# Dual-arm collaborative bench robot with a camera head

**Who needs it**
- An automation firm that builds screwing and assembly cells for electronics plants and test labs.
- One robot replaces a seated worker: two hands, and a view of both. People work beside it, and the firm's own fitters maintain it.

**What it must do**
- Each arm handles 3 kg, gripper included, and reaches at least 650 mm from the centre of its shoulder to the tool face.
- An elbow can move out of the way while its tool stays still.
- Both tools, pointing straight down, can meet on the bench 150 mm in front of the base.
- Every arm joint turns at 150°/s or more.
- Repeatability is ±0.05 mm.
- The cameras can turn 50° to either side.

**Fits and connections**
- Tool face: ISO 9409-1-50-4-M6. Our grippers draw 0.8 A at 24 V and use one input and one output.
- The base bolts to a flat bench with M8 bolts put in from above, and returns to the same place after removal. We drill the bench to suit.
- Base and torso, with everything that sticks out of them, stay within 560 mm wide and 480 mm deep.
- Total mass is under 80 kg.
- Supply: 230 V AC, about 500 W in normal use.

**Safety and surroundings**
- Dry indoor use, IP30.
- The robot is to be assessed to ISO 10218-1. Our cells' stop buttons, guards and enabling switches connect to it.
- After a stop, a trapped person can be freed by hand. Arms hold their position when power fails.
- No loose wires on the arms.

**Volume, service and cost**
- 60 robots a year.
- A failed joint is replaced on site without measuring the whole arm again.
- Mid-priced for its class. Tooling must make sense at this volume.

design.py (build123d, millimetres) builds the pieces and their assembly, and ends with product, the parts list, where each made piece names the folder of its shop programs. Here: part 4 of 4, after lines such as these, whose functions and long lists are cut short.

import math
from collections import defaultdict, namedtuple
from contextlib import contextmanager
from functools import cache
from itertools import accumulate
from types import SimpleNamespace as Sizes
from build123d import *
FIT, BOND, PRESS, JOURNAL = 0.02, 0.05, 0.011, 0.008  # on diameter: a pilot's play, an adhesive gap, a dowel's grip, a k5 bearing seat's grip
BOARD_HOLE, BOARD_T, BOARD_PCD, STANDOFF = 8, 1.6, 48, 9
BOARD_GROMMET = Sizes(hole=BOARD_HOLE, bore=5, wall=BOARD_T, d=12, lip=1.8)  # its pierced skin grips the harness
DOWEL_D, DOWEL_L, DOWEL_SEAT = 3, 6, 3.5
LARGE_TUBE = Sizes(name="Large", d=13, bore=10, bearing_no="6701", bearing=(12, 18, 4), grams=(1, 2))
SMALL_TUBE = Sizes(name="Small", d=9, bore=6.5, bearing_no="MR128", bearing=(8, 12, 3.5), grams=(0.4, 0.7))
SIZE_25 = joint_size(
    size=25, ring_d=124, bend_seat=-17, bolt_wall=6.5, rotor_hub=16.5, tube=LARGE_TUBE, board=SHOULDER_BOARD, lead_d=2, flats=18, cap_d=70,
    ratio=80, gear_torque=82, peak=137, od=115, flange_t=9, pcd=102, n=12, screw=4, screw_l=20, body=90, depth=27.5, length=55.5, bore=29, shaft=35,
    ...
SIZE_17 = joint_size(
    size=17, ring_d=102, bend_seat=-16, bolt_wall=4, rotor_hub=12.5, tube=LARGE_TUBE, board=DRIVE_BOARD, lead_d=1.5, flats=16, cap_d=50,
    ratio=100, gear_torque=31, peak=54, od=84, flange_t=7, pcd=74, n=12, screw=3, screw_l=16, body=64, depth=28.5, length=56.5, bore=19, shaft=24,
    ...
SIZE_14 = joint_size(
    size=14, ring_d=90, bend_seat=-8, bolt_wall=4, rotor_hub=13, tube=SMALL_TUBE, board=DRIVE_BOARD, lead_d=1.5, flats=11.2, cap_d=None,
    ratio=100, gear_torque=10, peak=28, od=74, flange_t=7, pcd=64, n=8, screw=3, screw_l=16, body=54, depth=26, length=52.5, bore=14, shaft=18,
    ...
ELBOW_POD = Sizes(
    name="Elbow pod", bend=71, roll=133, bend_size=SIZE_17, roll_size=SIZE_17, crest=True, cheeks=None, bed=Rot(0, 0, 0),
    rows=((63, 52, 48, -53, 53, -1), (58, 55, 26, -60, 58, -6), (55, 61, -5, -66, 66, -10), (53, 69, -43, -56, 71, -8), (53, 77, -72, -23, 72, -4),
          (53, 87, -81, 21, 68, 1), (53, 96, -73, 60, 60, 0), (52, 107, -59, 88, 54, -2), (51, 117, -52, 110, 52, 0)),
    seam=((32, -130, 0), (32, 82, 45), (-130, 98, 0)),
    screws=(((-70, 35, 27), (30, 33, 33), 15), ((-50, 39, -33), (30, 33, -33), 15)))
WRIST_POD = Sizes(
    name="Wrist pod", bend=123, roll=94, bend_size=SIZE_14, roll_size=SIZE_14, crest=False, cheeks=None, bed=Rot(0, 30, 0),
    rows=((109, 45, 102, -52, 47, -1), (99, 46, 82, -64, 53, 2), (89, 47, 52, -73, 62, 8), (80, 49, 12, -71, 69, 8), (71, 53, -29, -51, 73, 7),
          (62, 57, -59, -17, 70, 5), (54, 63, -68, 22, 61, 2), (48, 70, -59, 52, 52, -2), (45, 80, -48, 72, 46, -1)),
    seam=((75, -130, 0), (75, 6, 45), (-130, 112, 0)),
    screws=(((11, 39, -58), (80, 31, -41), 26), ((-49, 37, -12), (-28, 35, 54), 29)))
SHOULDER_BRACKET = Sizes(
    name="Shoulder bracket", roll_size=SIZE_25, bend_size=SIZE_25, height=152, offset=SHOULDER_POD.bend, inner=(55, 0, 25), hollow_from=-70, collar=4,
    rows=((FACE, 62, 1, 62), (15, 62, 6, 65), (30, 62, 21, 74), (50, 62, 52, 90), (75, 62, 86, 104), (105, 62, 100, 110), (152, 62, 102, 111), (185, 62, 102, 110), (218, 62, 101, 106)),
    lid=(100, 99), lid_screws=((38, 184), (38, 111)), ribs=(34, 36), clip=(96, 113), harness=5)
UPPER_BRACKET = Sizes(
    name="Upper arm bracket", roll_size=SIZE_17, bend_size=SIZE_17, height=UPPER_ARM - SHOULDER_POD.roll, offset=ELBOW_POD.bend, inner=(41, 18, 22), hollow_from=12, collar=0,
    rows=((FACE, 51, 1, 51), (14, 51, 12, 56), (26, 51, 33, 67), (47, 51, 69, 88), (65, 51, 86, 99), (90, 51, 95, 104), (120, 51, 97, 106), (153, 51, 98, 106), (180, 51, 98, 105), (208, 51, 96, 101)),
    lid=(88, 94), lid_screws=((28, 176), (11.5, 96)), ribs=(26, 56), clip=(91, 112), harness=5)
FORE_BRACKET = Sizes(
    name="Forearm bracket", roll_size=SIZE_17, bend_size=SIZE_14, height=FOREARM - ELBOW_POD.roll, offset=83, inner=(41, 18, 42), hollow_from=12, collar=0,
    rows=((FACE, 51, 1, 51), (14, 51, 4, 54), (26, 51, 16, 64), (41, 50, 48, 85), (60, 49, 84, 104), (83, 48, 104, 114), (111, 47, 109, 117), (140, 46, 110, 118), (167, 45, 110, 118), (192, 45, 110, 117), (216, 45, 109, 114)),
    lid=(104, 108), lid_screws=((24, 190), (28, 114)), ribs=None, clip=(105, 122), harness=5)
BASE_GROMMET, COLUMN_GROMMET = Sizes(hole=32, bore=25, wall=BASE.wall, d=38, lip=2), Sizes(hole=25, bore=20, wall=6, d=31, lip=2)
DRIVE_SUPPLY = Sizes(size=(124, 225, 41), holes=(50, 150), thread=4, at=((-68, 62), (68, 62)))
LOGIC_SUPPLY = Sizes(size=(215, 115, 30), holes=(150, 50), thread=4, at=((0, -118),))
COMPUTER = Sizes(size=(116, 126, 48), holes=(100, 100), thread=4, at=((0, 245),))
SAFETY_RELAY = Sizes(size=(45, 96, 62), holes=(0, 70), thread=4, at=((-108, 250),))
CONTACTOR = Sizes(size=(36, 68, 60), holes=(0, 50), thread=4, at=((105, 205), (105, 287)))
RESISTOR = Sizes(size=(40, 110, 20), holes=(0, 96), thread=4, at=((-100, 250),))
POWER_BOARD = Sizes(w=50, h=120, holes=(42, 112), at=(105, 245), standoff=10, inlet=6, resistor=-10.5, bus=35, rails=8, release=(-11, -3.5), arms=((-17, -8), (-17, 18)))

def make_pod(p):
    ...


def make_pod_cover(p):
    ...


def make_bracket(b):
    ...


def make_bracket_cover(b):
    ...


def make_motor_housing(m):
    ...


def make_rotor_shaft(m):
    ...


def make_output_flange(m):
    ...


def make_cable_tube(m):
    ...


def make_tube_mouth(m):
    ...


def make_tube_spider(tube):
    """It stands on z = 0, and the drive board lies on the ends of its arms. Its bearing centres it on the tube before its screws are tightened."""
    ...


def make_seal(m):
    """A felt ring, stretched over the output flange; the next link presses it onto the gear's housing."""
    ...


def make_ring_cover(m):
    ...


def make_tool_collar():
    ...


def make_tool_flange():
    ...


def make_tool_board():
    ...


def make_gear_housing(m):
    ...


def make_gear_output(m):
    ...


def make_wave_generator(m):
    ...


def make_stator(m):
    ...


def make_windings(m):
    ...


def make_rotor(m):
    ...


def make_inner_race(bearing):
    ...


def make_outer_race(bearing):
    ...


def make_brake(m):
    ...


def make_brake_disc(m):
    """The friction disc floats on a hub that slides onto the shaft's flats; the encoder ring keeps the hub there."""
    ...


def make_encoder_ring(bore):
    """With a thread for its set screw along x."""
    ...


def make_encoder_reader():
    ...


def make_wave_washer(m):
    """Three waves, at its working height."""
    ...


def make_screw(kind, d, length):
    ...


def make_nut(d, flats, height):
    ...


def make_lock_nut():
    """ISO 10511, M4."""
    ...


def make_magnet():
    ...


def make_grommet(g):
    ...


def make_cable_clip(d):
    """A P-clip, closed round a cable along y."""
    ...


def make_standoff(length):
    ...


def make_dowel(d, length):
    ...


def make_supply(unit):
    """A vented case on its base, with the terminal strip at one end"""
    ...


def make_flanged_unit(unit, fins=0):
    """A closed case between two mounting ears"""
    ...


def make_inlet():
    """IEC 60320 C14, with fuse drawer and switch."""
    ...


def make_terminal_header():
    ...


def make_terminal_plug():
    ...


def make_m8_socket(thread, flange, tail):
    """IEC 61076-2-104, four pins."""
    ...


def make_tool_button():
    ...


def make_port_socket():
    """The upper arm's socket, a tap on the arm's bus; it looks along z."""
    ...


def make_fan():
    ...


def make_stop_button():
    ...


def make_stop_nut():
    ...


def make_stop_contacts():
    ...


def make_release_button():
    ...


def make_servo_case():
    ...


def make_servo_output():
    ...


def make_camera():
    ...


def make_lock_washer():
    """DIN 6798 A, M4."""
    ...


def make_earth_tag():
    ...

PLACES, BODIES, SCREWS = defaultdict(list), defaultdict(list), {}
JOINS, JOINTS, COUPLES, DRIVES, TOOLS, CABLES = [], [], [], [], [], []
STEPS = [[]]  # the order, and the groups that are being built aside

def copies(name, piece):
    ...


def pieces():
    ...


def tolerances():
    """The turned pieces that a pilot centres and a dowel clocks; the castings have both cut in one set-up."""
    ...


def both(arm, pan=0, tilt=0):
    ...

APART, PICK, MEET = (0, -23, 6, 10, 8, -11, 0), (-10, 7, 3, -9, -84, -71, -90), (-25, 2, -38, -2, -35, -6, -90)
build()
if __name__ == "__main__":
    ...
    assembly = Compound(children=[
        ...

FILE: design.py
        *copies("Elbow pod cover", make_pod_cover(ELBOW_POD)),  # Elbow pod cover
        *copies("Forearm bracket", make_bracket(FORE_BRACKET)),  # Forearm bracket
        *copies("Wrist pod", make_pod(WRIST_POD)),  # Wrist pod
        *copies("Ring cover 14", make_ring_cover(SIZE_14)),  # Ring cover 14
        *copies("Rotor shaft 14", make_rotor_shaft(SIZE_14)),  # Rotor shaft 14
        *copies("Motor housing 14", make_motor_housing(SIZE_14)),  # Motor housing 14
        *copies("Output flange 14", make_output_flange(SIZE_14)),  # Output flange 14
        *copies("Small tube mouth", make_tube_mouth(SIZE_14)),  # Small tube mouth
        *copies("Cable tube 14", make_cable_tube(SIZE_14)),  # Cable tube 14
        *copies("Seal 14", make_seal(SIZE_14)),  # Seal 14
        *copies("Small tube spider", make_tube_spider(SMALL_TUBE)),  # Small tube spider
        *copies("Wrist pod cover", make_pod_cover(WRIST_POD)),  # Wrist pod cover
        *copies("Tool collar", make_tool_collar()),  # Tool collar
        *copies("Tool board", make_tool_board()),  # Tool board
        *copies("Tool flange", make_tool_flange()),  # Tool flange
        *copies("Forearm bracket cover", make_bracket_cover(FORE_BRACKET)),  # Forearm bracket cover
        *copies("Upper arm bracket cover", make_bracket_cover(UPPER_BRACKET)),  # Upper arm bracket cover
        *copies("Shoulder bracket cover", make_bracket_cover(SHOULDER_BRACKET)),  # Shoulder bracket cover
        *copies("Drive supply", make_supply(DRIVE_SUPPLY)),  # Drive supply
        *copies("Logic supply", make_supply(LOGIC_SUPPLY)),  # Logic supply
        *copies("Earth tag", make_earth_tag()),  # Earth tag
        *copies("Lock washer", make_lock_washer()),  # Lock washer
        *copies("Base grommet", make_grommet(BASE_GROMMET)),  # Base grommet
        *copies("Terminal header", make_terminal_header()),  # Terminal header
        *copies("Terminal plug", make_terminal_plug()),  # Terminal plug
        *copies("Data socket", make_m8_socket(10, 13, 12)),  # Data socket
        *copies("Socket nut", make_nut(10, 12, 2.5)),  # Socket nut
        *copies("Mains inlet", make_inlet()),  # Mains inlet
        *copies("Lock nut M4", make_lock_nut()),  # Lock nut M4
        *copies("Dowel 6x16", make_dowel(6, 16)),  # Dowel 6x16
        *copies("Column grommet", make_grommet(COLUMN_GROMMET)),  # Column grommet
        *copies("Computer", make_flanged_unit(COMPUTER, 11)),  # Computer
        *copies("Safety relay", make_flanged_unit(SAFETY_RELAY)),  # Safety relay
        *copies("Contactor", make_flanged_unit(CONTACTOR)),  # Contactor
        *copies("Braking resistor", make_flanged_unit(RESISTOR, 4)),  # Braking resistor
        *copies("Standoff M3x10", make_standoff(POWER_BOARD.standoff)),  # Standoff M3x10
        *copies("Gear housing 25", make_gear_housing(SIZE_25)),  # Gear housing 25
        *copies("Gear output 25", make_gear_output(SIZE_25)),  # Gear output 25
        *copies("Wave generator 25", make_wave_generator(SIZE_25)),  # Wave generator 25
        *copies("Rotor 25", make_rotor(SIZE_25)),  # Rotor 25
        *copies("Inner race 25", make_inner_race(SIZE_25.bearing)),  # Inner race 25
        *copies("Outer race 25", make_outer_race(SIZE_25.bearing)),  # Outer race 25
        *copies("Stator 25", make_stator(SIZE_25)),  # Stator 25
        *copies("Windings 25", make_windings(SIZE_25)),  # Windings 25
        *copies("Wave washer 25", make_wave_washer(SIZE_25)),  # Wave washer 25
        *copies("Brake 25", make_brake(SIZE_25)),  # Brake 25
        *copies("Brake disc 25", make_brake_disc(SIZE_25)),  # Brake disc 25
        *copies("Motor encoder 25", make_encoder_ring(SIZE_25.bearing[0] + BOND)),  # Motor encoder 25
        *copies("Dowel 3x6", make_dowel(DOWEL_D, DOWEL_L)),  # Dowel 3x6
        *copies("Large output encoder", make_encoder_ring(SIZE_17.tube_seat)),  # Large output encoder
        *copies("Encoder reader", make_encoder_reader()),  # Encoder reader
        *copies("Large tube inner race", make_inner_race(LARGE_TUBE.bearing)),  # Large tube inner race
        *copies("Large tube outer race", make_outer_race(LARGE_TUBE.bearing)),  # Large tube outer race
        *copies("Small tube inner race", make_inner_race(SMALL_TUBE.bearing)),  # Small tube inner race
        *copies("Small tube outer race", make_outer_race(SMALL_TUBE.bearing)),  # Small tube outer race
        *copies("Board grommet", make_grommet(BOARD_GROMMET)),  # Board grommet
        *copies("Standoff M3x9", make_standoff(STANDOFF)),  # Standoff M3x9
        *copies("Servo case", make_servo_case()),  # Servo case
        *copies("Servo output", make_servo_output()),  # Servo output
        *copies("Camera", make_camera()),  # Camera
        *copies("Fan", make_fan()),  # Fan
        *copies("Stop button", make_stop_button()),  # Stop button
        *copies("Stop nut", make_stop_nut()),  # Stop nut
        *copies("Stop contacts", make_stop_contacts()),  # Stop contacts
        *copies("Release button", make_release_button()),  # Release button
        *copies("Release nut", make_nut(19, 22, 3)),  # Release nut
        *copies("Magnet", make_magnet()),  # Magnet
        *copies("Gear housing 17", make_gear_housing(SIZE_17)),  # Gear housing 17
        *copies("Gear output 17", make_gear_output(SIZE_17)),  # Gear output 17
        *copies("Wave generator 17", make_wave_generator(SIZE_17)),  # Wave generator 17
        *copies("Rotor 17", make_rotor(SIZE_17)),  # Rotor 17
        *copies("Inner race 17", make_inner_race(SIZE_17.bearing)),  # Inner race 17
        *copies("Outer race 17", make_outer_race(SIZE_17.bearing)),  # Outer race 17
        *copies("Stator 17", make_stator(SIZE_17)),  # Stator 17
        *copies("Windings 17", make_windings(SIZE_17)),  # Windings 17
        *copies("Wave washer 17", make_wave_washer(SIZE_17)),  # Wave washer 17
        *copies("Brake 17", make_brake(SIZE_17)),  # Brake 17
        *copies("Brake disc 17", make_brake_disc(SIZE_17)),  # Brake disc 17
        *copies("Motor encoder 17", make_encoder_ring(SIZE_17.bearing[0] + BOND)),  # Motor encoder 17
        *copies("Gear housing 14", make_gear_housing(SIZE_14)),  # Gear housing 14
        *copies("Gear output 14", make_gear_output(SIZE_14)),  # Gear output 14
        *copies("Wave generator 14", make_wave_generator(SIZE_14)),  # Wave generator 14
        *copies("Rotor 14", make_rotor(SIZE_14)),  # Rotor 14
        *copies("Inner race 14", make_inner_race(SIZE_14.bearing)),  # Inner race 14
        *copies("Outer race 14", make_outer_race(SIZE_14.bearing)),  # Outer race 14
        *copies("Stator 14", make_stator(SIZE_14)),  # Stator 14
        *copies("Windings 14", make_windings(SIZE_14)),  # Windings 14
        *copies("Wave washer 14", make_wave_washer(SIZE_14)),  # Wave washer 14
        *copies("Brake 14", make_brake(SIZE_14)),  # Brake 14
        *copies("Brake disc 14", make_brake_disc(SIZE_14)),  # Brake disc 14
        *copies("Motor encoder 14", make_encoder_ring(SIZE_14.bearing[0] + BOND)),  # Motor encoder 14
        *copies("Small output encoder", make_encoder_ring(SIZE_14.tube_seat)),  # Small output encoder
        *copies("Standoff M3x5", make_standoff(5)),  # Standoff M3x5
        *copies("Tool socket", make_m8_socket(8, 10, 9)),  # Tool socket
        *copies("Tool button", make_tool_button()),  # Tool button
        *copies("Cable clip 5", make_cable_clip(5)),  # Cable clip 5
        *copies("Port socket", make_port_socket()),  # Port socket
        *copies("Button screw M3x5", make_screw("button", 3, 5)),  # Button screw M3x5
        *copies("Button screw M3x8", make_screw("button", 3, 8)),  # Button screw M3x8
        *copies("Button screw M4x10", make_screw("button", 4, 10)),  # Button screw M4x10
        *copies("Button screw M4x12", make_screw("button", 4, 12)),  # Button screw M4x12
        *copies("Button screw M4x40", make_screw("button", 4, 40)),  # Button screw M4x40
        *copies("Button screw M4x8", make_screw("button", 4, 8)),  # Button screw M4x8
        *copies("Cap screw M2.5x25", make_screw("cap", 2.5, 25)),  # Cap screw M2.5x25
        *copies("Cap screw M2.5x6", make_screw("cap", 2.5, 6)),  # Cap screw M2.5x6
        *copies("Cap screw M2x6", make_screw("cap", 2, 6)),  # Cap screw M2x6
        *copies("Cap screw M3x10", make_screw("cap", 3, 10)),  # Cap screw M3x10
        *copies("Cap screw M3x12", make_screw("cap", 3, 12)),  # Cap screw M3x12
        *copies("Cap screw M3x16", make_screw("cap", 3, 16)),  # Cap screw M3x16
        *copies("Cap screw M3x20", make_screw("cap", 3, 20)),  # Cap screw M3x20
        *copies("Cap screw M3x30", make_screw("cap", 3, 30)),  # Cap screw M3x30
        *copies("Cap screw M3x6", make_screw("cap", 3, 6)),  # Cap screw M3x6
        *copies("Cap screw M3x8", make_screw("cap", 3, 8)),  # Cap screw M3x8
        *copies("Cap screw M4x10", make_screw("cap", 4, 10)),  # Cap screw M4x10
        *copies("Cap screw M4x12", make_screw("cap", 4, 12)),  # Cap screw M4x12
        *copies("Cap screw M4x16", make_screw("cap", 4, 16)),  # Cap screw M4x16
        *copies("Cap screw M4x20", make_screw("cap", 4, 20)),  # Cap screw M4x20
        *copies("Cap screw M4x8", make_screw("cap", 4, 8)),  # Cap screw M4x8
        *copies("Cap screw M5x12", make_screw("cap", 5, 12)),  # Cap screw M5x12
        *copies("Cap screw M6x20", make_screw("cap", 6, 20)),  # Cap screw M6x20
        *copies("Cap screw M8x25", make_screw("cap", 8, 25)),  # Cap screw M8x25
        *copies("Cap screw M8x40", make_screw("cap", 8, 40)),  # Cap screw M8x40
        *copies("Set screw M2x5", make_screw("set", 2, 5)),  # Set screw M2x5
        *copies("Sunk screw M3x8", make_screw("sunk", 3, 8)),  # Sunk screw M3x8
        *copies("Sunk screw M4x12", make_screw("sunk", 4, 12)),  # Sunk screw M4x12
        *copies("Sunk screw M4x8", make_screw("sunk", 4, 8)),  # Sunk screw M4x8
        *copies("Tapping screw 2.9x13", make_screw("tapping", 2.9, 13)),  # Tapping screw 2.9x13
        *copies("Tapping screw 2.9x9.5", make_screw("tapping", 2.9, 9.5)),  # Tapping screw 2.9x9.5
        *copies("Tapping screw 4.2x16", make_screw("tapping", 4.2, 16)),  # Tapping screw 4.2x16
    ])

    product = {
        "name": "Dual-arm collaborative robot, 2 x 3 kg",
        "yearly": 60,
        "pieces": pieces(),
        "tolerances": tolerances(),
        "bodies": {"frame": [], **{body: names for body, names in BODIES.items() if body != "frame"}},
        "joins": JOINS,  # every screw in metal gets thread locker
        "joints": sorted(JOINTS, key=lambda j: (j["name"].endswith("rotor"), j["name"])),
        "couples": COUPLES,
        "drives": DRIVES,
        "tools": TOOLS,
        # Mains: 230 V through the fused, switched inlet (10 A) to three supplies, each with its earth core.
        #   Earth goes to a stud of its own in the base plate, and from a second one to the mains panel; base and frame are bolted to it on bare faces.
        # 48 V, 42 A: two drive supplies in parallel feed three rails, which the power board fuses for each arm.
        #   Motor rail, 20 A an arm: through the first poles of two contactors in series. The power board switches the braking resistor across it (10 A).
        #   Brake rail, 2 A an arm: through their second poles. It alone feeds the brakes and the drives' gate drivers, so a motor that is driven backward can keep neither alive.
        #   Logic rail, 2 A an arm: not switched, so that drives, encoders and the tool stay alive through a stop.
        #   Each arm's harness (three rails, return, CAN) runs from drive board to drive board, J1 to J7, through the cable tubes; logic rail, return and CAN go on to the tool board.
        #   Motor rail and return have four wires and contacts each up to J2 (22 A) and three beyond (15 A). The controller holds an arm to 18 A from the rail, and J3 to J7 to 14 A.
        #   Each drive board feeds its motor (three red leads, two contacts each), its brake (two black leads) and both encoders (grey cable, six cores).
        #   Phase currents, steady and at the peak torque: 9.2 and 16 A at J1 and J2, 5.5 and 8.5 A at J3 to J5, 3.4 and 5.4 A at J6 and J7. All three are measured both ways, and comparators trip the bridge.
        #   The rotor's ring gives the fine angle and the output's ring says which turn it is; each drive keeps its module's zero, measured between the two dowels, and its last angle.
        #   The tool board makes 24 V, 1 A for the tool socket and reads the four buttons; the upper arm's port taps CAN and return at J4's plug.
        # 24 V, 8.8 A: the logic supply feeds safety relay and computer; the computer feeds the terminals, the fan, both head servos (through the relay) and, with 5 V, both cameras.
        # Stop: the button's two contacts go to the safety relay, in series with the terminals for the work place's own stop buttons; guard, enabling switch and reset come from the terminals too.
        #   The relay tells the computer to slow the arms and then drops both contactors and the head's servos; without the brake rail the springs close all brakes and no bridge can switch.
        #   It also drops them when the resistor's thermostat opens, or when a drive falls silent or finds its brake switch shorted.
        # Release: while an arm's release button is held, it feeds that arm's brake rail alone; a diode in each arm's branch on the power board keeps the other arm's brakes closed.
        #   The drives then short their windings and open their brakes, and the arm can be pushed slowly aside.
        "cables": CABLES,
        "order": STEPS[0],
        "show": [
            {"move": both(APART, -25, 10), "seconds": 0.7},
            {"move": both(PICK, 25, 20), "seconds": 1.4},
            {"move": both(MEET, 0, 15), "seconds": 1.4},
            {"move": {"left J7": 100, "right J7": -160}, "seconds": 1.3},
            {"move": both(APART, 0, -10), "seconds": 1.2},
            {"move": both((0,) * 7), "seconds": 0.7}],
        "stands": False,
        "mounted": ["Base plate-1"],
        "spec": {"grams": 70000, "volts": 230, "watts": 500, "ip": 30, "mates": [["Tool flange-1", "PCD 50"], ["Tool flange-2", "PCD 50"]]},
    }
